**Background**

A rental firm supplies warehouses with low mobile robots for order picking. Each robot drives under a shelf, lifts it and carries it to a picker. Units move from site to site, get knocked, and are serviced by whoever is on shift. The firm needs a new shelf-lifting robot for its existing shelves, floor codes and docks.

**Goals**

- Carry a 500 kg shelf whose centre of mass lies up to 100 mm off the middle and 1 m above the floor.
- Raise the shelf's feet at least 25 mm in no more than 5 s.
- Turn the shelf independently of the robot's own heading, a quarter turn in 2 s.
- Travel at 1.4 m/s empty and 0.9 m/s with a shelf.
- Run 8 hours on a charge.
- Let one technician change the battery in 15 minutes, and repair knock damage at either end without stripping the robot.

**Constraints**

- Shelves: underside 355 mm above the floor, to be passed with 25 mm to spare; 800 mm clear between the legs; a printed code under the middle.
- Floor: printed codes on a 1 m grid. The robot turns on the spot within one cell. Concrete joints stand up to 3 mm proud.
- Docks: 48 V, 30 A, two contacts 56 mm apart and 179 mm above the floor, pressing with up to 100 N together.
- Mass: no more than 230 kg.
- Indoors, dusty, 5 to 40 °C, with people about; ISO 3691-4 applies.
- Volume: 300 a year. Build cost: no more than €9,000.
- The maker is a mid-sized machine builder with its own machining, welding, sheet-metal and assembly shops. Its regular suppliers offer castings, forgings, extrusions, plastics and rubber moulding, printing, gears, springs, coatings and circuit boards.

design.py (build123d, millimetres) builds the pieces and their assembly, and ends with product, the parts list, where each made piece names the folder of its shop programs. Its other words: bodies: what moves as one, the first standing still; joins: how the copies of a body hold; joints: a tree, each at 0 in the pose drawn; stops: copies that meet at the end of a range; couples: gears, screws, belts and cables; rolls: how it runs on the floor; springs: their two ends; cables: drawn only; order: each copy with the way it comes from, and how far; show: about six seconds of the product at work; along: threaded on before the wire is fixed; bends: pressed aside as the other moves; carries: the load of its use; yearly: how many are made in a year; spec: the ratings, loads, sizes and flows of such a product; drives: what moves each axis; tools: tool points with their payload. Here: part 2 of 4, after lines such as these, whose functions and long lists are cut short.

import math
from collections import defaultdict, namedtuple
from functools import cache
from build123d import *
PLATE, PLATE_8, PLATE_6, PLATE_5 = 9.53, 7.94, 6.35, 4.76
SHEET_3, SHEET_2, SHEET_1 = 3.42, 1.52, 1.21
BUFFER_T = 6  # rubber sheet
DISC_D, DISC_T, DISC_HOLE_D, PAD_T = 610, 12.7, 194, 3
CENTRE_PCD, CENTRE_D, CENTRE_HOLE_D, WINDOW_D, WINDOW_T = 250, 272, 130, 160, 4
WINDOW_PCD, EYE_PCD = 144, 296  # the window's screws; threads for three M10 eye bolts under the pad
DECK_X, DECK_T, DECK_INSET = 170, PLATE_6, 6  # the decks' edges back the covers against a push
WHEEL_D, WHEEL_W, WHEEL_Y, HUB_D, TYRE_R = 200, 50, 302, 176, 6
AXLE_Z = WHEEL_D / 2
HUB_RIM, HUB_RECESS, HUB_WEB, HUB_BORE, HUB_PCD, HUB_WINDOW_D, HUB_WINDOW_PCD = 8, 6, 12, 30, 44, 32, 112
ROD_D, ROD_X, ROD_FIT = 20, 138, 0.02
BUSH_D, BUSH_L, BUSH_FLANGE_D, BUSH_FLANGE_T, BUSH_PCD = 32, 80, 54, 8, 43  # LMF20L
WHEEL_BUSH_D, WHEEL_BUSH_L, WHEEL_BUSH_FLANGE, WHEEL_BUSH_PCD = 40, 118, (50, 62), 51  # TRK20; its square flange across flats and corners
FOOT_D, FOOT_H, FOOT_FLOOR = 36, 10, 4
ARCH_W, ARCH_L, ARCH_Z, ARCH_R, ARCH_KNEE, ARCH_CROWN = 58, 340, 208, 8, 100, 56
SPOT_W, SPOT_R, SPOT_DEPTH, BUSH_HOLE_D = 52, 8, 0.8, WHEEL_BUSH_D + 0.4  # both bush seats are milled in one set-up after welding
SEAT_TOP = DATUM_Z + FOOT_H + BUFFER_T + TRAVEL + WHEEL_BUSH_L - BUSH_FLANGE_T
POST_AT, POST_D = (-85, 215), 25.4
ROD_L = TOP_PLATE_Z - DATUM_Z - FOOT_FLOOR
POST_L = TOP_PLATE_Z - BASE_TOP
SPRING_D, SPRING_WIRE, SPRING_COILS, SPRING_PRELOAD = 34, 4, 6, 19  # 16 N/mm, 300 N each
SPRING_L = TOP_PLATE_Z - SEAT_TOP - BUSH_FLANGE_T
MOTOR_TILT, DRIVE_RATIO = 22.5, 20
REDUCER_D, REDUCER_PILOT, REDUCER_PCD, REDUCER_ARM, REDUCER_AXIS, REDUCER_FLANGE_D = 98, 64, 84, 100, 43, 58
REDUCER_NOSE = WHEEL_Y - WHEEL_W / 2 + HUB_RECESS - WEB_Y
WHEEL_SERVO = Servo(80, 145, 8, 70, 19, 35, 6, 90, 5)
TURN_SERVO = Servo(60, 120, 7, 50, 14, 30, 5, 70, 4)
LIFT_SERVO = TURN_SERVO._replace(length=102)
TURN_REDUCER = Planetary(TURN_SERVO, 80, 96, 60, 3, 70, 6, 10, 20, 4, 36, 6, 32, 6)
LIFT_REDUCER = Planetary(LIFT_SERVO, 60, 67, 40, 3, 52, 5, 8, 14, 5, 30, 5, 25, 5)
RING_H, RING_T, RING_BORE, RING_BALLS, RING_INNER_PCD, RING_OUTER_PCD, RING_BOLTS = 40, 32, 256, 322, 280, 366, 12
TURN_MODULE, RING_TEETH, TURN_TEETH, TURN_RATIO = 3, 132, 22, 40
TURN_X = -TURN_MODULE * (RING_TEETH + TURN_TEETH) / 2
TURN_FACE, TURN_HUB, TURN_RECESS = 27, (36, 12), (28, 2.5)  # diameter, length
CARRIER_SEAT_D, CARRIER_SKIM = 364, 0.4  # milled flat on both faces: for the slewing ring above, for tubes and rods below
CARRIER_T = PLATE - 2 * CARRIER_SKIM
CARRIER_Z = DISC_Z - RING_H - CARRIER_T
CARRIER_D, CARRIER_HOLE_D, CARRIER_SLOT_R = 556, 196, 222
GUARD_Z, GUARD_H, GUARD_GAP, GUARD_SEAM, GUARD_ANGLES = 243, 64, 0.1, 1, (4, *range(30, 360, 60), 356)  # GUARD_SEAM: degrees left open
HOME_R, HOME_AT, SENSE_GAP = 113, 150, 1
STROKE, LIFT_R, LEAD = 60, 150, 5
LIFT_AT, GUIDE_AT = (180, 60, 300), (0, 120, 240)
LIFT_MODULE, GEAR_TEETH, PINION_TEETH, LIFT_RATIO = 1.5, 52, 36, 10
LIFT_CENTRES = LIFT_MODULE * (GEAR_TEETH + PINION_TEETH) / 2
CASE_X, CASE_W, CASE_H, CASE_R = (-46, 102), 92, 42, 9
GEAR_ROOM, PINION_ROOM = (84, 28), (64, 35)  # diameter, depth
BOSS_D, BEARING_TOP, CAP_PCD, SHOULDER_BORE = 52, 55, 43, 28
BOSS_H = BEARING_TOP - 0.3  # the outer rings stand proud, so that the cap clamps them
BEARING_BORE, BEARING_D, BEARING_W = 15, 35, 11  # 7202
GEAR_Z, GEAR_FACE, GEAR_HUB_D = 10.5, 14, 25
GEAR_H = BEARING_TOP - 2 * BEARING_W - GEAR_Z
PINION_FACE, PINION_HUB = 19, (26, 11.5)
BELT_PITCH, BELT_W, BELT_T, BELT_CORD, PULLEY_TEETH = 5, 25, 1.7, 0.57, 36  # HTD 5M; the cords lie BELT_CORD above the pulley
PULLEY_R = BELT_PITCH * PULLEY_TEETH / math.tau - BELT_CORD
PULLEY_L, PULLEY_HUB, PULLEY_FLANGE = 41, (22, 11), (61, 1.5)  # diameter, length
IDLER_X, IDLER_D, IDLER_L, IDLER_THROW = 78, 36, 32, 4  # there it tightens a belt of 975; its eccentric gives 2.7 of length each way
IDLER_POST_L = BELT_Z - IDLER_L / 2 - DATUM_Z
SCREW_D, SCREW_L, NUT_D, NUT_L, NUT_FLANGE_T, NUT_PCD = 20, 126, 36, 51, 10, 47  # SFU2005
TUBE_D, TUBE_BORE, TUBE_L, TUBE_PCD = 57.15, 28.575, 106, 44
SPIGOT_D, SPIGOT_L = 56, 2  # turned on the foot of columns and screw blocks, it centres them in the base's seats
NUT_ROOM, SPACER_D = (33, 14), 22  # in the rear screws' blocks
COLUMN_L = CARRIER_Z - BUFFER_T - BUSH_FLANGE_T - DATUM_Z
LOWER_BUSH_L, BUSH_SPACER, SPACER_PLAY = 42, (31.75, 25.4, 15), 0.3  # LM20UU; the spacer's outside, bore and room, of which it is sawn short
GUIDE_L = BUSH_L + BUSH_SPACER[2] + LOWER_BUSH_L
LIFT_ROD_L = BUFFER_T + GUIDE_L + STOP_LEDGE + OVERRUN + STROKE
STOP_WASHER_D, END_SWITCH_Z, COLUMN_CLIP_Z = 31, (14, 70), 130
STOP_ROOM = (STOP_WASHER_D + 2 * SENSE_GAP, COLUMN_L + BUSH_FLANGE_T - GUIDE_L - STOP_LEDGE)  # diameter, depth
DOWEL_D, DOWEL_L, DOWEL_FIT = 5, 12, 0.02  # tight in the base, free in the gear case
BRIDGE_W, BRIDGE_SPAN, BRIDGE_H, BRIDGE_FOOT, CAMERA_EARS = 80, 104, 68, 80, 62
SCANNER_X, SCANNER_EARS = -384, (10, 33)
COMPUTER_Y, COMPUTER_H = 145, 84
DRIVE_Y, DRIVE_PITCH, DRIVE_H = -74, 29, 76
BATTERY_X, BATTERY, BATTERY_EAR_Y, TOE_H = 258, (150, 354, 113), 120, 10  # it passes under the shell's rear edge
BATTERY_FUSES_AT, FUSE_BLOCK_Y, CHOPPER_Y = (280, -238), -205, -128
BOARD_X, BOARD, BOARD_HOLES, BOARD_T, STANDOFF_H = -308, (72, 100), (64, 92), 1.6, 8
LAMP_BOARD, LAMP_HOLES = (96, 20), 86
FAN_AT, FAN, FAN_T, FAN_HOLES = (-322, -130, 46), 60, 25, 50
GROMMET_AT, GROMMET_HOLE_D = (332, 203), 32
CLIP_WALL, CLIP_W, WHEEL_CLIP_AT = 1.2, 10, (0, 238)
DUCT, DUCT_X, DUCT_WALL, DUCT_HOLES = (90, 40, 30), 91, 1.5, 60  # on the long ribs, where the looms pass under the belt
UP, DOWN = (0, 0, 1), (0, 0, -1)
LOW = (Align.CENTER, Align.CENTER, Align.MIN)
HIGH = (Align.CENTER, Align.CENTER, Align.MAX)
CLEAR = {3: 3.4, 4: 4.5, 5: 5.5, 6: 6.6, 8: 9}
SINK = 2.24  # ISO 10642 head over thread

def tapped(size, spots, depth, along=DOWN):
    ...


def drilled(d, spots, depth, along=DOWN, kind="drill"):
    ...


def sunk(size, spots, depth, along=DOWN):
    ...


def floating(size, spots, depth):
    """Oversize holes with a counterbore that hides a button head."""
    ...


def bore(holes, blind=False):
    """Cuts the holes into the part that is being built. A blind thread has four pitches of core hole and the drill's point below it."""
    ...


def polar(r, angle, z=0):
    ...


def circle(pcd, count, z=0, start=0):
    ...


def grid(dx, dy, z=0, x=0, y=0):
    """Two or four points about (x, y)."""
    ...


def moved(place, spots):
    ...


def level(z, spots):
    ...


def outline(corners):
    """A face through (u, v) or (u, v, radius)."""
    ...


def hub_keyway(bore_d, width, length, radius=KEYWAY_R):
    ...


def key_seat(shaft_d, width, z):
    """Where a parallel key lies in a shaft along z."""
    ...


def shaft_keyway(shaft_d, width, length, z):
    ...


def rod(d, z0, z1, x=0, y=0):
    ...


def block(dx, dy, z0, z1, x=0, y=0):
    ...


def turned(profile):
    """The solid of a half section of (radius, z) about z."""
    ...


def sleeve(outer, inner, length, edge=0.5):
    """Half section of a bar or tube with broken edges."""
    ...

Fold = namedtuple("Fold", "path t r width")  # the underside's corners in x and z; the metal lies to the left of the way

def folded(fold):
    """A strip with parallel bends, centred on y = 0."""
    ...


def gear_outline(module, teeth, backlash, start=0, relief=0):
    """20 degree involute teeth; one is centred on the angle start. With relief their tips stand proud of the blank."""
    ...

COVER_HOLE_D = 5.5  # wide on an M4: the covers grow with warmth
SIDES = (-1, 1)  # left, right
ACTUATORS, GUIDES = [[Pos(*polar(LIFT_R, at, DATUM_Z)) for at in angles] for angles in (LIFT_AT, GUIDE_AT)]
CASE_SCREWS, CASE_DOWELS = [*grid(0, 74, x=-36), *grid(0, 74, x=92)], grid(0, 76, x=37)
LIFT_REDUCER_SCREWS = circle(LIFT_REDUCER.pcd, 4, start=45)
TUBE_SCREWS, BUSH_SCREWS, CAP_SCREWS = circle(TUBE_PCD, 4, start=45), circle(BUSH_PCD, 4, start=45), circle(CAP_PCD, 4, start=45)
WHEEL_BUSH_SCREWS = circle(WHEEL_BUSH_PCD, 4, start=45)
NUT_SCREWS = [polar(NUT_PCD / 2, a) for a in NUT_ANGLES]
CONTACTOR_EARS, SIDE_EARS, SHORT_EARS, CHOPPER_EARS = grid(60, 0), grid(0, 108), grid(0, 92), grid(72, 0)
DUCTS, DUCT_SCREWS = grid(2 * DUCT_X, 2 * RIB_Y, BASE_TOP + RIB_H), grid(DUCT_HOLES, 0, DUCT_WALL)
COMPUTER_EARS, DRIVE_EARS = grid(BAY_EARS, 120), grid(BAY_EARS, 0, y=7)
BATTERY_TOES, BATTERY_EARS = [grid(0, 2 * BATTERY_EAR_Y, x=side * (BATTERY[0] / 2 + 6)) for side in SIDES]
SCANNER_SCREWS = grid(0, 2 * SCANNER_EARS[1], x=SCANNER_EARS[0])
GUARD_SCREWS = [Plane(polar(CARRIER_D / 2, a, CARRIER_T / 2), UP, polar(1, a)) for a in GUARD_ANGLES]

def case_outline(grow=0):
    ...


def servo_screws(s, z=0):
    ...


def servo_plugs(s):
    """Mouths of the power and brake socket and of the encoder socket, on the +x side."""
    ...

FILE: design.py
def servo_stator(s):
    """Housing with winding, brake and encoder; the flange's seat is z = 0 and the shaft points to +z."""
    waist = s.pcd - 1.75 * s.screw - 3  # over the corners, clear of the screws
    with BuildPart() as stator:
        with BuildSketch():
            RectangleRounded(s.frame, s.frame, 0.06 * s.frame)
        extrude(amount=-s.flange)
        with BuildSketch():
            Rectangle(s.frame, s.frame)
            Rectangle(waist, waist, rotation=45, mode=Mode.INTERSECT)
        extrude(amount=28 - s.length)
        add([rod(s.pilot - 0.04, 0, 3), rod(waist - 2, 0, -s.length)])
        chamfer(stator.edges().group_by(Axis.Z)[0], 2)
        add([mouth.location * block(14, 14, -20, 0) for mouth in servo_plugs(s)])
        add([rod(s.shaft + 1.06, 3, -10), rod(0.5 * s.frame + 0.6, -10, 48 - s.length)], mode=Mode.SUBTRACT)
        bore(drilled(CLEAR[s.screw], servo_screws(s), s.flange))
    return stator.part


def servo_rotor(s):
    with BuildPart() as rotor:
        add(turned([(0, 48.05 - s.length), (s.frame / 4, 48.05 - s.length), (s.frame / 4, -10.05), (s.shaft / 2 + 0.5, -10.05), (s.shaft / 2 + 0.5, 3.5),
                    (s.shaft / 2 - 0.01, 3.5), (s.shaft / 2 - 0.01, s.reach - 0.5), (s.shaft / 2 - 0.5, s.reach), (0, s.reach)]))
        with BuildSketch(key_seat(s.shaft, s.key, s.reach / 2 + 3)):
            SlotOverall(s.reach - 10, s.key - 0.02)
        extrude(amount=s.key)
    return rotor.part


def reducer_input(s, length):
    """The keyed sleeve that takes the motor's shaft, in the motor's coordinates."""
    with BuildPart() as sleeve_in:
        add([rod(s.shaft + 10, 4.05, length), rod(s.shaft + 14, 8, 12)])
        add(rod(s.shaft, 0, s.reach + 1), mode=Mode.SUBTRACT)
        hub_keyway(s.shaft, s.key, s.reach + 1, 0.1)
    return sleeve_in.part


def motor_socket(s, length):
    """What a reducer's case leaves free for the motor and the input sleeve, in the motor's coordinates."""
    return rod(s.pilot, -1, 4) + rod(s.shaft + 10.06, 4, length + 0.05) + rod(s.shaft + 14.06, 7.95, 12.05)


def make_wheel_motor_stator():
    return servo_stator(WHEEL_SERVO)


def make_wheel_motor_rotor():
    return servo_rotor(WHEEL_SERVO)


def make_turn_motor_stator():
    return servo_stator(TURN_SERVO)


def make_turn_motor_rotor():
    return servo_rotor(TURN_SERVO)


def make_lift_motor_stator():
    return servo_stator(LIFT_SERVO)


def make_lift_motor_rotor():
    return servo_rotor(LIFT_SERVO)


WHEEL_MOTOR_SEAT = Plane((REDUCER_ARM, 0, -REDUCER_AXIS), (0, 1, 0), (-1, 0, 0)).location
WHEEL_INPUT_L = REDUCER_ARM - REDUCER_FLANGE_D / 2 - 1
WHEEL_REDUCER_THREADS = [*tapped(6, circle(REDUCER_PCD, 8), 11), *tapped(5, moved(WHEEL_MOTOR_SEAT, servo_screws(WHEEL_SERVO)), 11, (-1, 0, 0))]
WHEEL_OUTPUT_THREADS = tapped(6, circle(HUB_PCD, 8, REDUCER_NOSE), 11)


def make_wheel_reducer_case():  # its seat is z = 0; the output points to +z and the motor stands toward +x
    frame = WHEEL_SERVO.frame
    with BuildPart() as case:
        add(rod(REDUCER_D, 0, -2 * REDUCER_AXIS))
        chamfer(case.edges().group_by(Axis.Z)[0], 6)
        add([rod(REDUCER_PILOT - 0.04, 0, 6), block(60, frame - 4, -REDUCER_AXIS - 38, -REDUCER_AXIS + 38, 30)])
        add(WHEEL_MOTOR_SEAT * rod(frame - 4, 0, 45))
        with BuildSketch(WHEEL_MOTOR_SEAT):
            RectangleRounded(frame, frame, 5)
        extrude(amount=18)
        add([rod(REDUCER_FLANGE_D + 0.06, 6, -70), WHEEL_MOTOR_SEAT * motor_socket(WHEEL_SERVO, WHEEL_INPUT_L + 3)], mode=Mode.SUBTRACT)
        bore(WHEEL_REDUCER_THREADS)
    return case.part


def make_wheel_reducer_input():
    return reducer_input(WHEEL_SERVO, WHEEL_INPUT_L)


def make_wheel_reducer_output():
    r, spigot = REDUCER_FLANGE_D / 2, HUB_BORE / 2 - 0.015
    with BuildPart() as output:
        add(turned([(0, -69.95), (r, -69.95), (r, REDUCER_NOSE), (spigot, REDUCER_NOSE), (spigot, REDUCER_NOSE + 7), (spigot - 1, REDUCER_NOSE + 8), (0, REDUCER_NOSE + 8)]))
        bore(WHEEL_OUTPUT_THREADS)
    return output.part


def planetary_threads(p):
    """For the motor behind and for the seat in front, which is z = 0; the output points to +z."""
    return tapped(p.servo.screw, servo_screws(p.servo, -p.length), 11, UP) + tapped(p.bolt, circle(p.pcd, 4, start=45), p.thread)


def planetary_end_thread(p):
    return tapped(p.screw, [(0, 0, p.shoulder + p.reach)], 2.5 * p.screw)


def planetary_case(p):
    s = p.servo
    with BuildPart() as case:
        add([rod(p.size, 0, 12 - p.length), rod(p.pilot - 0.04, 0, p.pilot_h)])
        with BuildSketch(Plane.XY.offset(-p.length)):
            RectangleRounded(s.frame + 2.4, s.frame + 2.4, 3)
        extrude(amount=16)
        add([Pos(0, 0, -p.length) * motor_socket(s, s.reach + 4), rod(p.shaft + 4.06, p.pilot_h, s.reach + 4 - p.length)], mode=Mode.SUBTRACT)
        bore(planetary_threads(p))
    return case.part


def planetary_output(p):
    r, tail, end = p.shaft / 2 - 0.005, p.servo.reach + 4.1 - p.length, p.shoulder + p.reach
    with BuildPart() as output:
        add(turned([(0, tail), (p.shaft / 2 + 2, tail), (p.shaft / 2 + 2, p.shoulder), (r, p.shoulder), (r, end - 0.5), (r - 0.5, end), (0, end)]))
        shaft_keyway(p.shaft, p.key, p.key_l, p.shoulder + p.reach / 2)
        bore(planetary_end_thread(p))
    return output.part


def make_lift_reducer_case():
    return planetary_case(LIFT_REDUCER)


def make_lift_reducer_input():
    return reducer_input(LIFT_SERVO, LIFT_SERVO.reach + 4)


def make_lift_reducer_output():
    return planetary_output(LIFT_REDUCER)


def make_turn_reducer_case():
    return planetary_case(TURN_REDUCER)


def make_turn_reducer_input():
    return reducer_input(TURN_SERVO, TURN_SERVO.reach + 4)


def make_turn_reducer_output():
    return planetary_output(TURN_REDUCER)


# ================================================================ drive units
SEAT_Z = SEAT_TOP + SPOT_DEPTH - PLATE_6
ARCH = Fold([(-ARCH_L / 2, SEAT_Z), (-ARCH_KNEE, SEAT_Z), (-ARCH_CROWN, ARCH_Z), (ARCH_CROWN, ARCH_Z), (ARCH_KNEE, SEAT_Z), (ARCH_L / 2, SEAT_Z)], PLATE_6, ARCH_R, ARCH_W)
ARCH_HOLES = tapped(5, [p for x in (-ROD_X, ROD_X) for p in moved(Pos(x, 0, SEAT_TOP), WHEEL_BUSH_SCREWS)], PLATE_6 - SPOT_DEPTH)
WEB_HOLES = sunk(6, moved(Pos(0, AXLE_Z, PLATE_8), circle(REDUCER_PCD, 8, start=MOTOR_TILT)), PLATE_8)


def make_carrier_arch():
    with BuildPart() as arch:
        add(folded(ARCH))
        with Locations(*grid(2 * ROD_X, 0, SEAT_TOP)):
            Cylinder(BUSH_HOLE_D / 2, 3 * PLATE_6, mode=Mode.SUBTRACT)
        with BuildSketch(Plane.XY.offset(SEAT_TOP)):
            with Locations(*grid(2 * ROD_X, 0)):
                RectangleRounded(SPOT_W, SPOT_W, SPOT_R)
        extrude(amount=PLATE_6, mode=Mode.SUBTRACT)
        bore(ARCH_HOLES)
    return arch.part


def make_carrier_web():
    top, belly = ARCH_Z + PLATE_6 + 4, AXLE_Z - REDUCER_PCD / 2 - 13
    half = [(45, belly, 30), (ARCH_KNEE - 10, SEAT_Z - 22, 30), (ARCH_L / 2, SEAT_Z - 12, 5), (ARCH_L / 2, SEAT_TOP + 10, 5), (ARCH_KNEE + 10, SEAT_TOP + 10, 10), (ARCH_CROWN + 12, top, 15)]
    with BuildPart() as web:
        with BuildSketch():
            add(outline([*half, *[(-x, z, r) for x, z, r in half[::-1]]]))
            with Locations((0, AXLE_Z)):
                Circle(REDUCER_PILOT / 2 + 0.15, mode=Mode.SUBTRACT)
            with Locations((0, ARCH_Z - 30)):
                SlotOverall(80, 26, mode=Mode.SUBTRACT)
        extrude(amount=PLATE_8)
        bore(WEB_HOLES)
    return web.part


TOP_PLATE_SCREWS = [*grid(2 * ROD_X, 0, y=WHEEL_Y), (*POST_AT, 0)]
TOP_PLATE_HOLES = tapped(4, [(*WHEEL_CLIP_AT, PLATE)], PLATE)


def make_top_plate():
    x, (px, py) = ROD_X + 20, POST_AT
    with BuildPart() as plate:
        with BuildSketch():
            add(outline([(-x, WHEEL_Y + 20, 12), (-x, WHEEL_Y - 22, 12), (px - 20, py - 19, 15), (px + 24, py - 19, 15), (x, WHEEL_Y - 22, 12), (x, WHEEL_Y + 20, 12)]))
            add(outline([(px - 30, WHEEL_Y - 24, 6), (px - 2, py + 20, 8), (50, WHEEL_Y - 24, 4)]), mode=Mode.SUBTRACT)
            with Locations(*TOP_PLATE_SCREWS):
                Circle(5, mode=Mode.SUBTRACT)
        extrude(amount=PLATE)
        bore(TOP_PLATE_HOLES)
    return plate.part


ROD_THREAD = 15


def end_threads(length):
    return [*tapped(8, [(0, 0, length)], ROD_THREAD), *tapped(8, [(0, 0, 0)], ROD_THREAD, UP)]


def pillar(d, length):
    with BuildPart() as bar:
        add(turned(sleeve(d, 0, length, 1)))
        bore(end_threads(length), blind=True)
    return bar.part


def make_wheel_rod():
    return pillar(ROD_D - ROD_FIT, ROD_L)


def make_inner_post():
    return pillar(POST_D, POST_L)


FOOT_PROFILE = [(CLEAR[8] / 2, 0), (FOOT_D / 2 - 0.5, 0), (FOOT_D / 2, 0.5), (FOOT_D / 2, FOOT_H - 0.5), (FOOT_D / 2 - 0.5, FOOT_H),
                (ROD_D / 2 + 0.8, FOOT_H), (ROD_D / 2, FOOT_H - 0.8), (ROD_D / 2, FOOT_FLOOR), (CLEAR[8] / 2, FOOT_FLOOR)]


def make_rod_foot():
    with BuildPart() as foot:
        add(turned(FOOT_PROFILE))
    return foot.part


def washer(outer, inner, thick):
    with BuildPart() as ring:
        with BuildSketch():
            Circle(outer / 2)
            Circle(inner / 2, mode=Mode.SUBTRACT)
        extrude(amount=thick)
    return ring.part


def make_buffer():
    return washer(FOOT_D, ROD_D + 1.5, BUFFER_T)


def make_wheel_spring():  # the coil is drawn as its envelope
    return washer(SPRING_D, SPRING_D - 2 * SPRING_WIRE, SPRING_L)


BUSH_SINK = 5.1


def make_ball_bush():  # the flange's seat is z = 0 and the sleeve hangs below
    end = BUSH_FLANGE_T - BUSH_L
    with BuildPart() as bush:
        add(turned([(ROD_D / 2 + 0.02, end), (BUSH_D / 2 - 0.7, end), (BUSH_D / 2 - 0.005, end + 0.7), (BUSH_D / 2 - 0.005, 0), (BUSH_FLANGE_D / 2, 0),
                    (BUSH_FLANGE_D / 2, BUSH_FLANGE_T), (ROD_D / 2 + 0.02, BUSH_FLANGE_T)]))
        with Locations(*level(BUSH_FLANGE_T, BUSH_SCREWS)):
            CounterBoreHole(CLEAR[5] / 2, 4.5, BUSH_SINK, BUSH_FLANGE_T)
    return bush.part


def make_wheel_ball_bush():  # a row of balls at each end of the sleeve takes the wheel's torque as a couple; the flange's seat is z = 0
    (flats, corners), r, b, end = WHEEL_BUSH_FLANGE, WHEEL_BUSH_D / 2, ROD_D / 2 + 0.02, BUSH_FLANGE_T - WHEEL_BUSH_L
    with BuildPart() as bush:
        add(turned([(b, end), (r - 0.7, end), (r - 0.005, end + 0.7), (r - 0.005, 0), (corners / 2, 0), (corners / 2, BUSH_FLANGE_T), (b, BUSH_FLANGE_T)]))
        Box(flats, flats, 2 * WHEEL_BUSH_L, mode=Mode.INTERSECT)
        with Locations(*level(BUSH_FLANGE_T, WHEEL_BUSH_SCREWS)):
            CounterBoreHole(CLEAR[5] / 2, 4.5, BUSH_SINK, BUSH_FLANGE_T)
    return bush.part


def make_lower_ball_bush():
    with BuildPart() as bush:
        add(turned(sleeve(BUSH_D - 0.01, ROD_D + 0.04, LOWER_BUSH_L)))
    return bush.part


HUB_FACE = HUB_RECESS + HUB_WEB
HUB_WINDOWS = circle(HUB_WINDOW_PCD, 6)
HUB_HOLES = drilled(CLEAR[6], circle(HUB_PCD, 8, HUB_FACE), HUB_WEB)
HUB_INSIDE = HUB_D / 2 - HUB_RIM
HUB_PROFILE = [(HUB_BORE / 2, HUB_RECESS + 0.8), (HUB_BORE / 2 + 0.8, HUB_RECESS), (HUB_INSIDE - 2, HUB_RECESS), (HUB_INSIDE, HUB_RECESS - 2), (HUB_INSIDE, 0), (HUB_D / 2, 0),
               (HUB_D / 2, WHEEL_W), (HUB_INSIDE, WHEEL_W), (HUB_INSIDE, HUB_FACE + 4), (HUB_INSIDE - 4, HUB_FACE), (HUB_BORE / 2, HUB_FACE)]


def make_wheel_hub():
    with BuildPart() as hub:
        add(turned(HUB_PROFILE))
        with Locations(*HUB_WINDOWS):
            Cylinder(HUB_WINDOW_D / 2, WHEEL_W, align=LOW, mode=Mode.SUBTRACT)
        bore(HUB_HOLES)
    return hub.part


def make_tyre():
    with BuildPart() as tyre:
        add(turned([(HUB_D / 2, 0), (WHEEL_D / 2, 0, TYRE_R), (WHEEL_D / 2, WHEEL_W, TYRE_R), (HUB_D / 2, WHEEL_W)]))
    return tyre.part


# ================================================================ lift
BEARING_Z = BEARING_TOP - 2 * BEARING_W
CASE_HOLES = drilled(CLEAR[6], level(CASE_H, CASE_SCREWS), CASE_H)
CASE_ROOF_HOLES = drilled(CLEAR[LIFT_REDUCER.bolt], moved(Pos(LIFT_CENTRES, 0, CASE_H), LIFT_REDUCER_SCREWS), CASE_H - PINION_ROOM[1])
CASE_THREADS = tapped(4, level(BOSS_H, CAP_SCREWS), 9)
CASE_DOWEL_HOLES = drilled(DOWEL_D + DOWEL_FIT, CASE_DOWELS, DOWEL_L / 2 + 2, UP, "ream")


def make_gear_case():
    with BuildPart() as case:
        extrude(case_outline(), amount=CASE_H)
        Cylinder(BOSS_D / 2, BOSS_H, align=LOW)
        Cylinder(GEAR_ROOM[0] / 2, GEAR_ROOM[1], align=LOW, mode=Mode.SUBTRACT)
        with Locations((LIFT_CENTRES, 0, 0)):
            Cylinder(PINION_ROOM[0] / 2, PINION_ROOM[1], align=LOW, mode=Mode.SUBTRACT)
        for x, d, floor, top in ((0, BEARING_D, BEARING_Z, BOSS_H), (LIFT_CENTRES, LIFT_REDUCER.pilot, 0, CASE_H)):  # seats with a lead-in
            add(Pos(x, 0, 0) * turned([(0, floor), (d / 2, floor), (d / 2, top - 0.6), (d / 2 + 0.6, top), (0, top)]), mode=Mode.SUBTRACT)
        Cylinder(SHOULDER_BORE / 2, BOSS_H, align=LOW, mode=Mode.SUBTRACT)
        bore(CASE_HOLES + CASE_ROOF_HOLES)
        bore(CASE_THREADS + CASE_DOWEL_HOLES, blind=True)
    return case.part


CAP_HOLES = drilled(CLEAR[4], level(PLATE_5, CAP_SCREWS), PLATE_5)


def make_bearing_cap():
    with BuildPart() as cap:
        add(washer(BOSS_D + 4, SHOULDER_BORE + 1, PLATE_5))
        bore(CAP_HOLES)
    return cap.part


def make_screw_bearing_inner():  # a matched pair of 7202, back to back
    return washer(21.4, BEARING_BORE, 2 * BEARING_W)


def make_screw_bearing_outer():
    w, r = 2 * BEARING_W, BEARING_D / 2
    with BuildPart() as ring:
        add(turned([(10.74, 0.3), (14.5, 0.3), (14.5, 0), (r - 0.6, 0), (r, 0.6), (r, w - 0.6), (r - 0.6, w), (14.5, w), (14.5, w - 0.3), (10.74, w - 0.3)]))
    return ring.part


JOURNAL_L, LOCK_THREAD_L = PULLEY_L + BEARING_TOP - GEAR_Z, 8
SCREW_KEY, PULLEY_KEY = (5, 18, 12 - JOURNAL_L), (5, 18, -16)  # width, length, middle


def make_ball_screw():  # bought with its end machined; the shoulder is z = 0 and the ball track is drawn plain
    r, j, end = SCREW_D / 2, BEARING_BORE / 2, -JOURNAL_L - LOCK_THREAD_L
    with BuildPart() as screw:
        add(turned([(0, end), (j - 0.8, end), (j, end + 0.8), (j, -JOURNAL_L + 0.6), (j - 0.7, -JOURNAL_L + 0.6), (j - 0.7, -JOURNAL_L + 1.2), (j, -JOURNAL_L + 1.2),
                    (j, 0), (r, 0), (r, SCREW_L - 1), (r - 1, SCREW_L), (0, SCREW_L)]))
        shaft_keyway(BEARING_BORE, *SCREW_KEY)
        shaft_keyway(BEARING_BORE, *PULLEY_KEY)
    return screw.part


def make_ball_nut():  # the flange's seat is z = 0
    with BuildPart() as nut:
        Cylinder(29, NUT_FLANGE_T, align=HIGH)
        Box(58, 44, NUT_FLANGE_T, align=HIGH, mode=Mode.INTERSECT)
        Cylinder(NUT_D / 2 - 0.01, NUT_L - NUT_FLANGE_T, align=LOW)
        chamfer(nut.edges().group_by(Axis.Z)[-1], 0.8)
        Cylinder(SCREW_D / 2 + 0.04, 2 * NUT_L, mode=Mode.SUBTRACT)
        bore(drilled(CLEAR[6], NUT_SCREWS, NUT_FLANGE_T))
    return nut.part


def make_lock_nut():  # KM2
    with BuildPart() as nut:
        add(turned([(BEARING_BORE / 2, 0), (11, 0), (12.5, 1), (12.5, 5), (BEARING_BORE / 2, 5)]))
        with PolarLocations(12.5, 4):
            Box(4, 4, 12, mode=Mode.SUBTRACT)
    return nut.part


def make_screw_pulley():
    (hub_d, hub_l), (flange_d, flange_t) = PULLEY_HUB, PULLEY_FLANGE
    with BuildPart() as pulley:
        with BuildSketch(Plane.XY.offset(hub_l)):
            Circle(PULLEY_R)
            with PolarLocations(PULLEY_R - 0.6, PULLEY_TEETH):
                Circle(1.6, mode=Mode.SUBTRACT)
        extrude(amount=PULLEY_L - hub_l)
        add([rod(hub_d, 0, hub_l), rod(flange_d, hub_l, hub_l + flange_t), rod(flange_d, PULLEY_L - flange_t, PULLEY_L)])
        add(rod(BEARING_BORE, 0, PULLEY_L), mode=Mode.SUBTRACT)
        hub_keyway(BEARING_BORE, PULLEY_KEY[0], PULLEY_L, 0.2)
    return pulley.part


def belt_loop(out):
    """What the belt encloses, so far outside its toothed face; the idler runs on its back."""
    front, right, left = [(Vector(polar(LIFT_R, at)), PULLEY_R + out) for at in LIFT_AT]
    wheels = [front, left, (Vector(IDLER_X, 0), out - BELT_T - IDLER_D / 2), right]
    pairs = list(zip(wheels, wheels[1:] + wheels[:1]))
    normals = [(b - a).normalized().rotate(Axis.Z, -math.degrees(math.acos((r - s) / (b - a).length))) for (a, r), (b, s) in pairs]
    with BuildSketch() as loop:
        with BuildLine():
            for k, ((a, r), (b, s)) in enumerate(pairs):
                ThreePointArc(*[a + way.normalized() * r for way in (normals[k - 1], normals[k - 1] + normals[k], normals[k])])
                Line(a + normals[k] * r, b + normals[k] * s)
        make_face()
    return loop.sketch


def make_lift_belt():  # its teeth are left off
    with BuildPart() as belt:
        extrude(belt_loop(BELT_T), amount=BELT_W / 2, both=True)
        extrude(belt_loop(0), amount=BELT_W, both=True, mode=Mode.SUBTRACT)
    return belt.part


def make_idler_core():  # the eccentric; the bearings' balls are drawn as a ridge
    with BuildPart() as core:
        add([rod(20, 0, IDLER_L), rod(26, 8, IDLER_L - 8)])
        add([rod(8.4, 0, IDLER_L, y=IDLER_THROW), rod(4, IDLER_L - 6, IDLER_L, y=-6)], mode=Mode.SUBTRACT)  # for its screw and a pin spanner
    return core.part


def make_idler_roller():
    with BuildPart() as roller:
        add(rod(IDLER_D, 1.5, IDLER_L - 1.5))
        add([rod(20.06, 0, IDLER_L), rod(26.06, 7.95, IDLER_L - 7.95)], mode=Mode.SUBTRACT)
    return roller.part


def make_idler_post():
    return pillar(POST_D, IDLER_POST_L)


LIFT_BACKLASH, TURN_BACKLASH = 0.08, 0.2


def gear_blank(module, teeth, face, bore_d, hub, recess=None):
    """Half section of a gear before its teeth are cut; the hub on top and the recess below are (diameter, length)."""
    tip, b, high = module * (teeth + 2) / 2, bore_d / 2, face + hub[1]
    mouth = [(b, recess[1]), (recess[0] / 2, recess[1], 1), (recess[0] / 2, 0)] if recess else [(b, 0.5), (b + 0.5, 0)]
    return [*mouth, (tip - 0.5, 0), (tip, 0.5), (tip, face - 0.5), (tip - 0.5, face), (hub[0] / 2, face, 1), (hub[0] / 2, high), (b + 0.5, high), (b, high - 0.5)]


def gear(module, teeth, backlash, blank, key):
    high = max(p[1] for p in blank)
    with BuildPart() as wheel:
        add(turned(blank))
        with BuildSketch():
            Circle(module * (teeth + 4) / 2)
            add(gear_outline(module, teeth, backlash, relief=0.05), mode=Mode.SUBTRACT)
        extrude(amount=high, mode=Mode.SUBTRACT)
        hub_keyway(2 * blank[0][0], key, high)
    return wheel.part


GEAR_BLANK = gear_blank(LIFT_MODULE, GEAR_TEETH, GEAR_FACE, BEARING_BORE, (GEAR_HUB_D, GEAR_H - GEAR_FACE))
PINION_BLANK = gear_blank(LIFT_MODULE, PINION_TEETH, PINION_FACE, LIFT_REDUCER.shaft, PINION_HUB)
TURN_BLANK = gear_blank(TURN_MODULE, TURN_TEETH, TURN_FACE, TURN_REDUCER.shaft, TURN_HUB, TURN_RECESS)


def make_lift_gear():
    return gear(LIFT_MODULE, GEAR_TEETH, LIFT_BACKLASH, GEAR_BLANK, SCREW_KEY[0])


def make_lift_pinion():
    return gear(LIFT_MODULE, PINION_TEETH, LIFT_BACKLASH, PINION_BLANK, LIFT_REDUCER.key)


def seated_tube(length, seat_d, seat_l, spigot=False):
    """Half section of the thick tube with a bored seat at its top."""
    r, b, s, p = TUBE_D / 2, TUBE_BORE / 2, seat_d / 2, SPIGOT_D / 2
    foot = [(p - 0.5, 0), (p, 0.5), (p, SPIGOT_L), (r, SPIGOT_L + r - p)] if spigot else [(r - 0.5, 0), (r, 0.5)]
    return [(b, 0), *foot, (r, length - 0.5), (r - 0.5, length), (s + 0.8, length), (s, length - 0.8), (s, length - seat_l), (b, length - seat_l)]


PUSH_TUBE_PROFILE = seated_tube(TUBE_L, NUT_D, NUT_L - NUT_FLANGE_T + 2)  # drawn nut end up
COLUMN_PROFILE = seated_tube(COLUMN_L, BUSH_D, GUIDE_L - BUSH_FLANGE_T, spigot=True)
BLOCK_PROFILE = seated_tube(BOSS_H, BEARING_D, BOSS_H - BEARING_Z, spigot=True)

SPACER_PROFILE = sleeve(SPACER_D, BEARING_BORE + 0.1, GEAR_H, 0.3)
TUBE_FOOT_THREADS = tapped(6, TUBE_SCREWS, 13, UP)
PUSH_TUBE_THREADS = [*TUBE_FOOT_THREADS, *tapped(6, level(TUBE_L, NUT_SCREWS), 13)]
COLUMN_THREADS = [*TUBE_FOOT_THREADS, *tapped(5, level(COLUMN_L, BUSH_SCREWS), 11)]
SWITCH_HOLES = drilled(8, [(-TUBE_D / 2, 0, z) for z in END_SWITCH_Z], (TUBE_D - TUBE_BORE) / 2 + 1.5, (1, 0, 0), "fine")
COLUMN_CLIP_HOLES = tapped(4, [(-TUBE_D / 2, 0, COLUMN_CLIP_Z)], (TUBE_D - BUSH_D) / 2 + 0.5, (1, 0, 0))
BLOCK_THREADS = TUBE_FOOT_THREADS + CASE_THREADS


def make_screw_block():
    with BuildPart() as housing:
        add(turned(BLOCK_PROFILE))
        Cylinder(NUT_ROOM[0] / 2, NUT_ROOM[1], align=LOW, mode=Mode.SUBTRACT)
        bore(BLOCK_THREADS, blind=True)
    return housing.part


def make_screw_spacer():  # takes the gear's place on the rear screws
    with BuildPart() as spacer:
        add(turned(SPACER_PROFILE))
    return spacer.part


def make_bush_spacer():
    return washer(*BUSH_SPACER[:2], BUSH_SPACER[2] - SPACER_PLAY)


def make_push_tube():
    with BuildPart() as tube:
        add(turned(PUSH_TUBE_PROFILE))
        bore(PUSH_TUBE_THREADS, blind=True)
    return tube.part


def make_guide_column():
    with BuildPart() as column:
        add(turned(COLUMN_PROFILE))
        Cylinder(STOP_ROOM[0] / 2, STOP_ROOM[1], align=LOW, mode=Mode.SUBTRACT)
        bore(COLUMN_THREADS, blind=True)
        bore(SWITCH_HOLES + COLUMN_CLIP_HOLES)
    return column.part


def make_lift_rod():
    return pillar(ROD_D - ROD_FIT, LIFT_ROD_L)


STOP_WASHER_HOLES = drilled(8.4, [(0, 0, PLATE)], PLATE)


def make_stop_washer():  # the upper hard stop, and the end switches' target
    return washer(STOP_WASHER_D, STOP_WASHER_HOLES[0].d, PLATE)


TURN_SCREWS = moved(Pos(TURN_X, 0, 0), circle(TURN_REDUCER.pcd, 4, start=45))
PUSH_SCREWS = [p for at in ACTUATORS for p in level(0, moved(at, TUBE_SCREWS))]
GUIDE_SCREWS = [polar(LIFT_R, at) for at in GUIDE_AT]
INNER_BOLTS, OUTER_BOLTS = circle(RING_INNER_PCD, RING_BOLTS, start=15), circle(RING_OUTER_PCD, RING_BOLTS)
PUSH_HOLES, GUIDE_HOLES = floating(6, level(CARRIER_T, PUSH_SCREWS), CARRIER_T), floating(8, level(CARRIER_T, GUIDE_SCREWS), CARRIER_T)
CARRIER_HOLES = [
    *PUSH_HOLES, *GUIDE_HOLES, *sunk(TURN_REDUCER.bolt, level(CARRIER_T + CARRIER_SKIM, TURN_SCREWS), PLATE),
    *tapped(8, level(CARRIER_T, INNER_BOLTS), CARRIER_T), *drilled(8, [polar(HOME_R, HOME_AT, CARRIER_T)], CARRIER_T, kind="fine")]
CARRIER_RIM_THREADS = [h for p in GUARD_SCREWS for h in tapped(4, [p.origin], 11, -p.z_dir)]
TURN_PILOT_DEPTH = TURN_REDUCER.pilot_h + 0.4  # the recess that centres the reducer
CARRIER_CLAMPS = circle(2 * CARRIER_SLOT_R, 6, start=30)  # the mill holds it by a hole in each spoke


def carrier_outline():
    with BuildSketch() as blank:
        Circle(CARRIER_D / 2)
        Circle(CARRIER_HOLE_D / 2, mode=Mode.SUBTRACT)
        with Locations((TURN_X, 0)):
            Circle(TURN_HUB[0] / 2 + 2, mode=Mode.SUBTRACT)
        with Locations(*CARRIER_CLAMPS):
            Circle(5, mode=Mode.SUBTRACT)
        for at in (0, 60, 120, 240, 300):  # lightening
            SlotArc(CenterArc((0, 0), CARRIER_SLOT_R, at - 16, 32), 64, mode=Mode.SUBTRACT)
    return blank.sketch.face()


def make_lift_carrier():  # its lower seat is z = 0
    with BuildPart() as carrier:
        extrude(Pos(0, 0, -CARRIER_SKIM) * carrier_outline(), amount=PLATE)
        add([rod(CARRIER_SEAT_D, -CARRIER_SKIM, 0), rod(CARRIER_SEAT_D, CARRIER_T, PLATE)], mode=Mode.SUBTRACT)
        add(rod(TURN_REDUCER.pilot, -CARRIER_SKIM, TURN_PILOT_DEPTH - CARRIER_SKIM, TURN_X), mode=Mode.SUBTRACT)
        bore(CARRIER_HOLES)
        bore(CARRIER_RIM_THREADS, blind=True)
    return carrier.part


GUARD_HOLES = [h for p in GUARD_SCREWS for h in drilled(COVER_HOLE_D, [p.offset(SHEET_2 + GUARD_GAP).origin + Vector(0, 0, CARRIER_Z - GUARD_Z)], SHEET_2 + 0.5, -p.z_dir)]


def make_gear_guard():  # closes the gap under the raised disc; an open band, which its screws draw onto the carrier's rim
    with BuildPart() as guard:
        with BuildSketch(Plane.XZ.rotated((0, 0, GUARD_SEAM / 2))):
            with Locations((CARRIER_D / 2 + GUARD_GAP, 0)):
                Rectangle(SHEET_2, GUARD_H, align=Align.MIN)
        revolve(axis=Axis.Z, revolution_arc=360 - GUARD_SEAM)
        bore(GUARD_HOLES)
    return guard.part


# ================================================================ turntable
RING_SINK = 11
RING_THREADS = tapped(8, level(RING_H, OUTER_BOLTS), 18)


def make_slewing_ring_inner():  # the row of balls is drawn as a ridge
    r, mid = RING_BALLS / 2, RING_H / 2
    with BuildPart() as ring:
        add(turned([(RING_BORE / 2, 0), (r - 0.5, 0), (r - 0.5, mid - 7), (r + 6.5, mid), (r - 0.5, mid + 7), (r - 0.5, RING_T), (RING_BORE / 2, RING_T)]))
        with Locations(*level(RING_T, INNER_BOLTS)):
            CounterBoreHole(CLEAR[8] / 2, 7, RING_SINK, RING_T)
        with Locations(Plane((RING_BORE / 2 + 1, 0, mid), z_dir=(-1, 0, 0))):  # grease nipple
            Cone(4, 2.5, 12, align=LOW)
    return ring.part


def make_slewing_ring_outer():
    r, mid, low = RING_BALLS / 2, RING_H / 2, RING_H - RING_T
    with BuildPart() as ring:
        extrude(Pos(0, 0, low) * gear_outline(TURN_MODULE, RING_TEETH, TURN_BACKLASH, 180 / RING_TEETH), amount=TURN_FACE - 2)
        add(rod(RING_OUTER_PCD + 18, low, RING_H))
        add(turned([(0, 0), (r + 0.5, 0), (r + 0.5, mid - 6.08), (r + 6.58, mid), (r + 0.5, mid + 6.08), (r + 0.5, RING_H), (0, RING_H)]), mode=Mode.SUBTRACT)
        bore(RING_THREADS)
    return ring.part


def make_turn_pinion():
    return gear(TURN_MODULE, TURN_TEETH, TURN_BACKLASH, TURN_BLANK, TURN_REDUCER.key)


PAD_SCREWS, CENTRE_SCREWS = circle(CENTRE_PCD, 6, start=20), circle(CENTRE_PCD, 6, start=50)
WINDOW_SCREWS = circle(WINDOW_PCD, 3)
DISC_HOLES = [*sunk(8, level(DISC_T, OUTER_BOLTS), DISC_T), *tapped(5, level(DISC_T, PAD_SCREWS), DISC_T), *tapped(4, level(DISC_T, CENTRE_SCREWS), DISC_T),
              *tapped(10, circle(EYE_PCD, 3, DISC_T), DISC_T)]
CENTRE_HOLES = sunk(4, CENTRE_SCREWS, SHEET_3, UP) + tapped(3, WINDOW_SCREWS, SHEET_3, UP)


def make_disc():
    with BuildPart() as disc:
        add(washer(DISC_D, DISC_HOLE_D, DISC_T))
        bore(DISC_HOLES)
    return disc.part


def disc_layer(thick, hole_d):
    with BuildPart() as layer:
        with BuildSketch():
            Circle(DISC_D / 2)
            Circle(DISC_HOLE_D / 2, mode=Mode.SUBTRACT)
            with Locations(*PAD_SCREWS):
                Circle(hole_d / 2, mode=Mode.SUBTRACT)
        extrude(amount=thick)
    return layer.part


def make_pad_sheet():  # lies flat on the disc; it unscrews with the pad on it and uncovers the disc's screws
    return disc_layer(SHEET_1, CLEAR[5])


def make_disc_pad():
    return disc_layer(PAD_T, 12)


def make_centre_ring():  # the floor of the disc's recess
    with BuildPart() as ring:
        add(washer(CENTRE_D, CENTRE_HOLE_D, SHEET_3))
        with Locations(polar(HOME_R, HOME_AT)):  # the home switch sees this hole
            Cylinder(6, 3 * SHEET_3, mode=Mode.SUBTRACT)
        bore(CENTRE_HOLES)
    return ring.part


def make_camera_window():  # it unscrews from above, and a grease gun's hose then reaches the slewing ring's nipple
    with BuildPart() as window:
        Cylinder(WINDOW_D / 2, WINDOW_T, align=LOW)
        bore(drilled(3.8, WINDOW_SCREWS, WINDOW_T, UP))
    return window.part


EAR_T, PLUG_L = 3, 8
X, Y = Vector(1, 0, 0), Vector(0, 1, 0)


def plugs(way, spots, names):
    """A unit's sockets by name."""
    return {name: Plane(at, z_dir=way) for name, at in zip(names.split(", "), spots)}


def housed(size, ears, screw, sockets, wide=11):
    """A bought unit's case on a foot plate with screw holes; sockets are the mouths of its keyed plugs."""
    reach = [max(2 * max(abs(p[k]) for p in ears) + 3 * screw, size[k] / 2) for k in (0, 1)]
    with BuildPart() as unit:
        with BuildSketch():
            RectangleRounded(*size[:2], 3)
        extrude(amount=size[2])
        with BuildSketch():
            RectangleRounded(*reach, 2)
        extrude(amount=EAR_T)
        add([mouth.location * block(wide, wide, -PLUG_L - 1, 0) for mouth in sockets.values()])
        bore(drilled(CLEAR[screw], level(EAR_T, ears), EAR_T))
    return unit.part


def fins(spots, dx, dy, z0, z1):
    add([block(dx, dy, z0, z1, x, y) for x, y, _ in spots], mode=Mode.SUBTRACT)


BATTERY_PLUG_X, BATTERY_PLUG_Z = BATTERY_FUSES_AT[0] - BATTERY_X, BATTERY[2] - 20
BATTERY_PLUGS = {**plugs(-Y, grid(22, 0, BATTERY_PLUG_Z, BATTERY_PLUG_X, -BATTERY[1] / 2 - PLUG_L), "plus, minus"),
                 **plugs(Y, grid(22, 0, BATTERY_PLUG_Z - 30, BATTERY_PLUG_X + 20, BATTERY[1] / 2 + PLUG_L), "data, key")}


def make_battery_pack():  # it slides in from the rear until its two forked toes lie under the shoulder screws' heads
    with BuildPart() as pack:
        add(housed(BATTERY, BATTERY_EARS, 6, BATTERY_PLUGS))
        add(block(46, PLUG_L, BATTERY_PLUG_Z - 10, BATTERY_PLUG_Z + 10, BATTERY_PLUG_X, -(BATTERY[1] + PLUG_L) / 2))  # one keyed two-pole plug
        fins(grid(BATTERY[0] + 40, 0), 40, 2 * BATTERY_EAR_Y - 18, 0, EAR_T)
        add([block(12, 18, 0, TOE_H - 0.2, x, y) for x, y, _ in BATTERY_TOES])
        with BuildSketch():
            with Locations(*[(x - 10, y) for x, y, _ in BATTERY_TOES]):
                SlotCenterToCenter(20, CLEAR[6])
        extrude(amount=TOE_H, mode=Mode.SUBTRACT)
        fins(grid(0, 200, x=BATTERY[0] / 2), 10, 90, BATTERY[2] - 30, BATTERY[2] - 10)  # grips
    return pack.part


LUG_T, LUG_MOUTH = 1.5, Plane((20, 0, 3.5), z_dir=X)


def make_cable_lug():
    with BuildPart() as lug:
        Cylinder(5, LUG_T, align=LOW)
        add([block(12, 5, 0, LUG_T, 6), LUG_MOUTH.location * rod(6.5, 0, -10)])
        bore(drilled(5.3, [(0, 0, LUG_T)], LUG_T))
    return lug.part


def on_top(high, xs, ys, names):
    return plugs(UP, [(x, y, high + PLUG_L) for y in ys for x in xs], names)


COMPUTER_PLUGS = plugs(X, [(56 + PLUG_L, y, z) for z in (45, 68) for y in (-66, -44, -22, 0)],
                       "floor camera, shelf camera, rear scanner, supply, front scanner, left antenna, controller, right antenna")
CONTROLLER_EARS = grid(0, 132)
CONTROLLER_THREADS = tapped(4, level(COMPUTER_H, CONTROLLER_EARS), 8)
CONTROLLER_PLUGS = {**plugs(-Y, [(x, -60 - PLUG_L, 15) for x in (-30, -14)], "drive bus, body bus"), **plugs(X, [(40 + PLUG_L, y, 15) for y in (-30, 30)], "computer, relay")}
DRIVE_PLUGS = {**plugs(X, [(56 + PLUG_L, -6.5, z) for z in (12, 26, 44, 64)], "release out, release in, motor, encoder"),
               **on_top(DRIVE_H, range(-48, 49, 16), (0,), "bus in, bus out, STO out, STO in, 24 V in, 24 V out, 48 V")}
# Each pole's contact lies between its "in" stud on +x and its "out" stud on -x; the coil's socket also carries the mirror contact.
CONTACTOR_PLUGS = {**plugs(X, grid(0, 24, 46, 23 + PLUG_L), "plus in, minus in"), **plugs(-X, [*grid(0, 24, 46, -23 - PLUG_L), (-23 - PLUG_L, 12, 30)], "plus out, minus out, coil")}
CONVERTER_PLUGS = on_top(26, (-20, -2), (-30, 0, 30), "board, drives, release, 48 V, computer, relay")
BATTERY_FUSE_PLUGS = on_top(40, (-11, 11), range(-32, 33, 16), "charge plus, charge minus, drives plus, drives minus, converter, service, battery plus, battery minus, precharge")
FUSE_PLUGS = on_top(45, (-11, 11), (-36, -12, 12, 36), "plus, minus, left wheel, right wheel, chopper, lift, precharge, turntable")
PRECHARGE_PLUGS, CHOPPER_PLUGS = on_top(32, (0,), (-24, 0, 24), "out, coil, in"), on_top(30, (-18,), (24,), "48 V")
RELAY_PLUGS = on_top(90, (-16, 0, 16), range(-40, 41, 16), "STO, precharge, main coil, board, charge coil, rear scanner, charge request, bumper 3, bumper 4, "
                                                           "front scanner, supply, rear stop, front stop, bumper 1, bumper 2, controller")


def make_computer():
    with BuildPart() as computer:
        add(housed((112, 165, COMPUTER_H), COMPUTER_EARS, 4, COMPUTER_PLUGS))
        fins([(-56, y, 0) for y in range(-70, 71, 10)], 16, 5, 10, COMPUTER_H)
        bore(CONTROLLER_THREADS)
    return computer.part


def make_motion_controller():
    return housed((80, 120, 26), CONTROLLER_EARS, 4, CONTROLLER_PLUGS)


def make_servo_drive():
    with BuildPart() as drive:
        add(housed((112, 26, DRIVE_H), DRIVE_EARS, 4, DRIVE_PLUGS))
        add([block(120, 10, z, z + 5, 0, 13) for z in range(10, DRIVE_H - 8, 10)], mode=Mode.SUBTRACT)  # fins along the fan's draught
    return drive.part


def make_contactor():
    return housed((46, 46, 54), CONTACTOR_EARS, 4, CONTACTOR_PLUGS)


def make_converter():
    with BuildPart() as converter:
        add(housed((60, 96, 26), SIDE_EARS, 4, CONVERTER_PLUGS))
        fins([(x, 0, 0) for x in (11, 17, 23)], 3, 100, 18, 26)
    return converter.part


def make_fuse_block():
    return housed((40, 96, 45), SIDE_EARS, 4, FUSE_PLUGS)


def make_battery_fuse_block():
    return housed((40, 80, 40), SHORT_EARS, 4, BATTERY_FUSE_PLUGS)


def make_precharge_relay():
    return housed((36, 80, 32), SHORT_EARS, 4, PRECHARGE_PLUGS)


def make_brake_chopper():  # the base plate takes its heat
    with BuildPart() as chopper:
        add(housed((60, 70, 30), CHOPPER_EARS, 4, CHOPPER_PLUGS))
        fins([(x, 0, 0) for x in range(-6, 25, 6)], 3, 80, 22, 30)
    return chopper.part


def make_safety_relay():
    return housed((50, 96, 90), SIDE_EARS, 4, RELAY_PLUGS)


CAMERA_SCREWS, CAMERA_PLUG = grid(CAMERA_EARS, 0), Plane((0, 23 + PLUG_L, 14), z_dir=Y)


def make_code_camera():  # lens and ring of lamps look toward +z
    with BuildPart() as camera:
        add(housed((46, 46, 28), CAMERA_SCREWS, 4, {"lead": CAMERA_PLUG}))
        add(turned([(0, 28), (22, 28), (22, 34), (11, 34), (11, 42), (9, 42), (9, 40), (0, 41)]))
        with Locations(*circle(33, 8, 34)):
            Cylinder(2.5, 2, align=LOW)
    return camera.part


SCANNER_PLUGS = {name: Plane((-2, side * (24 + PLUG_L), 22), z_dir=Y * side) for side, name in zip(SIDES, ("data", "safety"))}


def make_scanner():  # hangs head down through the deck, whose top is z = 0
    with BuildPart() as scanner:
        with BuildSketch():
            RectangleRounded(44, 48, 6)
        extrude(amount=34)
        with BuildSketch():
            with Locations((SCANNER_EARS[0], 0)):
                SlotCenterToCenter(2 * SCANNER_EARS[1], 12, rotation=90)
        extrude(amount=EAR_T)
        add(turned([(0, 0), (21, 0), (21, -6), (15, -30, 3), (0, -30)]))
        add([mouth.location * rod(10, -PLUG_L, 0) for mouth in SCANNER_PLUGS.values()])
        bore(drilled(CLEAR[4], level(EAR_T, SCANNER_SCREWS), EAR_T))
    return scanner.part


def make_fan():  # rotor and frame are one solid
    with BuildPart() as fan:
        with BuildSketch():
            RectangleRounded(FAN, FAN, 4)
            Circle(FAN / 2 - 1.5, mode=Mode.SUBTRACT)
        extrude(amount=FAN_T)
        add([rod(26, 0, FAN_T - 2), block(FAN - 2, 3, 0, 3), block(3, FAN - 2, 0, 3)])
        add([Rot(0, 0, a) * Pos(19.5, 0, 13) * Rot(40, 0, 0) * block(15, 16, -0.6, 0.6) for a in range(0, 360, 60)])
        bore(drilled(CLEAR[4], grid(FAN_HOLES, FAN_HOLES, FAN_T), FAN_T))
    return fan.part


ANTENNA_PLUG = Plane((8, 0, 9), z_dir=X)


def make_antenna():
    with BuildPart() as antenna:
        add(turned([(0, -6), (3, -6), (3, 0), (8, 0), (8, 16), (5, 22), (4, 105, 3), (0, 105)]))
    return antenna.part


SWITCH_L = 55


def make_inductive_switch():  # its face is z = 0
    with BuildPart() as switch:
        add([rod(8, 0, 8 - SWITCH_L), rod(6.4, 0, -SWITCH_L)])
    return switch.part


STOP_PLUG = Plane((0, 19, -38), z_dir=Y)


def make_stop_button_body():  # its collar seats on z = 0
    with BuildPart() as body:
        add(turned([(0, -17), (11, -17), (11, 0), (14.5, 0), (14.5, 5), (13.5, 6), (9.1, 6), (9.1, -1), (0, -1)]))
    return body.part


def make_stop_button_head():
    with BuildPart() as head:
        add(turned([(0, 4), (9.05, 4), (9.05, 11), (20, 11, 1), (20, 21.5, 3), (0, 23)]))
    return head.part


def make_stop_button_contacts():
    with BuildPart() as contacts:
        add([block(29, 29, -17, -23), *[block(9.7, 38, -23, -46, x) for x in (-5, 5)]])
    return contacts.part


def panel_nut(d, across):
    with BuildPart() as nut:
        with BuildSketch():
            RegularPolygon(across / 2, 6, major_radius=False)
            Circle(d / 2, mode=Mode.SUBTRACT)
        extrude(amount=-4)
    return nut.part


def make_switch_nut():  # ISO 4035
    with BuildPart() as nut:
        add(Pos(0, 0, 4) * panel_nut(8, 13))
    return nut.part


def make_stop_button_nut():
    return panel_nut(22, 26)


def make_start_button():
    with BuildPart() as button:
        add(turned([(0, -30), (7, -30), (7, -20), (9.5, -20), (9.5, 0), (11, 0), (11, 1), (10, 2), (7.5, 2), (7.5, 1.5), (0, 1.5)]))
    return button.part


def make_start_button_nut():
    return panel_nut(19, 22)


def make_power_switch():  # its key is taken out
    with BuildPart() as switch:
        add(turned([(0, -30), (8, -30), (8, -20), (9.5, -20), (9.5, 0), (11, 0), (11, 2), (9, 3), (0, 3)]))
        add(block(1.5, 8, -8, 3), mode=Mode.SUBTRACT)
    return switch.part


def make_power_switch_nut():
    return panel_nut(19, 22)


def make_brake_release():
    with BuildPart() as button:
        add(turned([(0, -34), (8, -34), (8, -20), (9.5, -20), (9.5, 0), (11, 0), (11, 2), (10, 3), (7.5, 3), (7.5, 0.5), (0, 0.5)]))
    return button.part


def make_brake_release_nut():
    return panel_nut(19, 22)


def make_service_socket():
    with BuildPart() as socket:
        add(turned([(0, -24), (8, -24), (8, -20), (9.5, -20), (9.5, 0), (12, 0), (12, 2), (9.5, 2), (9.5, 6), (7.5, 6), (7.5, 1), (0, 1)]))
        add([*[rod(3, -10, 1, x) for x in (-3.5, 3.5)], block(2, 4, 2, 6, y=8.5)], mode=Mode.SUBTRACT)  # shrouded contacts and keyway
    return socket.part


def make_service_socket_nut():
    return panel_nut(19, 22)


def make_cable_duct():  # open on top, with lips that keep the loom in
    long, wide, high = DUCT
    with BuildPart() as duct:
        Box(*DUCT, align=LOW)
        add([block(long, wide - 2 * DUCT_WALL, DUCT_WALL, high - DUCT_WALL), block(long, 12, DUCT_WALL, high)], mode=Mode.SUBTRACT)
        bore(drilled(CLEAR[4], DUCT_SCREWS, DUCT_WALL))
    return duct.part


def clip_eye(d):
    """Where a cable lies in its clip, whose screw is the z axis and whose seat is z = 0."""
    return Plane((d / 2 + 7, 0, d / 2 + 0.1 + CLIP_WALL), z_dir=Y)


def make_cable_clip(d):
    eye = clip_eye(d)
    with BuildPart() as clip:
        add([rod(CLIP_W, 0, 2 * CLIP_WALL), block(eye.origin.X, CLIP_W, 0, 2 * CLIP_WALL, eye.origin.X / 2), eye.location * rod(d + 0.2 + 1.9 * CLIP_WALL, -CLIP_W / 2, CLIP_W / 2)])
        add([eye.location * rod(d + 0.2, -CLIP_W, CLIP_W), rod(CLEAR[4], -1, 2 * CLIP_WALL)], mode=Mode.SUBTRACT)
    return clip.part


def make_grommet():
    r = GROMMET_HOLE_D / 2
    with BuildPart() as grommet:
        add(turned([(r - 2, -2), (r + 3, -2), (r + 3, 0), (r, 0), (r, DECK_T), (r + 3, DECK_T), (r + 3, DECK_T + 2), (r - 2, DECK_T + 2)]))
    return grommet.part


def standoff(d, across, high):
    with BuildPart() as post:
        with BuildSketch():
            RegularPolygon(across / 2, 6, major_radius=False)
        extrude(amount=high)
        add(rod(d, 0, -2 * d))
        bore(tapped(d, [(0, 0, high)], 2 * d))
    return post.part


def make_standoff():
    return standoff(3, 5.5, STANDOFF_H)


# The body board's sockets: (x, y) of each one's middle
BOARD_SOCKETS = {"supply": (27, -30), "bus": (27, -14), "relay": (27, 2), "charge": (27, 16), "start": (27, 30), "battery": (12, 44), "home": (-4, 44), "upper": (-20, 44),
                 "lower": (-29, 28), "right lamp": (-29, 12), "left lamp": (-29, -12), "fan": (-29, -28)}


def circuit_board(size, holes, hole_d):
    with BuildPart() as board:
        with BuildSketch():
            RectangleRounded(*size, 2)
            with Locations(*holes):
                Circle(hole_d / 2, mode=Mode.SUBTRACT)
        extrude(amount=BOARD_T)
    return board.part


def make_body_board():
    return circuit_board(BOARD, grid(*BOARD_HOLES), 3.2)


def make_lamp_board():
    return circuit_board(LAMP_BOARD, grid(LAMP_HOLES, 0), 3.2)


# ================================================================ fasteners
def socket_screw(d, length, head, top, key):
    """head is the half section from the shank up to the top."""
    with BuildPart() as screw:
        add(turned([(0, -length), (0.4 * d, -length), (d / 2, 0.1 * d - length), *head, (0, top)]))
        with BuildSketch(Plane.XY.offset(top)):
            RegularPolygon(key / 2, 6, major_radius=False)
        extrude(amount=-0.4 * d, mode=Mode.SUBTRACT)
    return screw.part


def make_cap_screw(d, length):  # ISO 4762
    r, key = {3: (2.75, 2.5), 4: (3.5, 3), 5: (4.25, 4), 6: (5, 5), 8: (6.5, 6)}[d]
    return socket_screw(d, length, [(d / 2, 0), (r, 0), (r, 0.9 * d), (0.9 * r, d)], d, key)


def make_button_screw(d, length):  # ISO 7380
    r, key = {3: (2.85, 2), 4: (3.8, 2.5), 5: (4.75, 3), 6: (5.25, 4), 8: (7, 5)}[d]
    return socket_screw(d, length, [(d / 2, 0), (r, 0), (r, 0.08 * d), (0.8 * r, 0.35 * d), (0.5 * r, 0.55 * d)], 0.55 * d, key)


def make_cover_screw():  # ISO 7380-2: its flange spreads the load on the plastic
    return socket_screw(4, 12, [(2, 0), (4.7, 0), (4.7, 0.8), (3.5, 0.8), (3, 1.6), (2, 2.2)], 2.2, 2.5)


def make_sunk_screw(d, length):  # ISO 10642
    r = SINK * d / 2
    return socket_screw(d, length, [(d / 2, d / 2 - r), (r, 0)], 0, {4: 2.5, 5: 3, 6: 4, 8: 5}[d])


def make_shoulder_screw():  # ISO 7379; its shoulder seats on z = 0
    return socket_screw(5, 9.5, [(2.5, 0), (3, 0), (3, TOE_H), (5, TOE_H), (5, TOE_H + 4), (4.5, TOE_H + 4.5)], TOE_H + 4.5, 3)


def make_tapping_screw():
    with BuildPart() as screw:
        add(turned([(0, -9.5), (0.3, -9.5), (1.45, -7.2), (1.45, 0), (2.75, 0), (2.75, 1.3), (1.8, 2.4), (0, 2.4)]))
        add([block(3, 0.7, 1, 3), block(0.7, 3, 1, 3)], mode=Mode.SUBTRACT)
    return screw.part


END_WASHER_T = 1.5


def make_end_washer(d):
    return washer(4 * d, d + 0.3, END_WASHER_T)


def make_key(width, length):  # DIN 6885 A
    with BuildPart() as key:
        with BuildSketch():
            SlotOverall(length, width)
        extrude(amount=width)
        chamfer(key.edges().group_by(Axis.Z)[-1], 0.25)
    return key.part


def make_dowel():
    with BuildPart() as dowel:
        add(turned(sleeve(DOWEL_D, 0, DOWEL_L)))
    return dowel.part


# ================================================================ copies, bodies, joins and order of assembly
PLACES, BODIES, JOINS, JOINTS, COUPLES, STOPS, SPRINGS, ORDER = defaultdict(list), defaultdict(list), [], [], [], [], [], []
HERE, FLIP = Pos(0, 0, 0), Rot(180, 0, 0)
SIDE_NAMES = {-1: "left", 1: "right"}


def xyz(point):
    return [round(v, 3) + 0 for v in point]


def spot(place, at=(0, 0, 0)):
    return xyz(moved(place, [at])[0])


def toward(place, way):
    return xyz(Vector(moved(place, [way])[0]) - place.position)


def each(place, spots):
    return [place * Pos(*at) for at in spots]


def fit(name, places, body="frame"):
    """Lists copies of a piece on a body and gives their names."""
    first = len(PLACES[name])
    PLACES[name] += places if isinstance(places, list) else [places]
    names = [f"{name}-{k + 1}" for k in range(first, len(PLACES[name]))]
    BODIES[body] += names
    return names


def join(kind, copies, hosts):
    JOINS.extend([copy, host, kind] for copy, host in zip(copies, hosts * len(copies)))
    return copies


def put(copies, way=UP, travel=60):
    return {"put": copies, "from": xyz(way), "travel": travel}


def first(copies):
    return {"put": copies}


def group(name, steps, way=UP, travel=60):
    return [{"group": name, "steps": steps}, put([f"@{name}"], way, travel)]
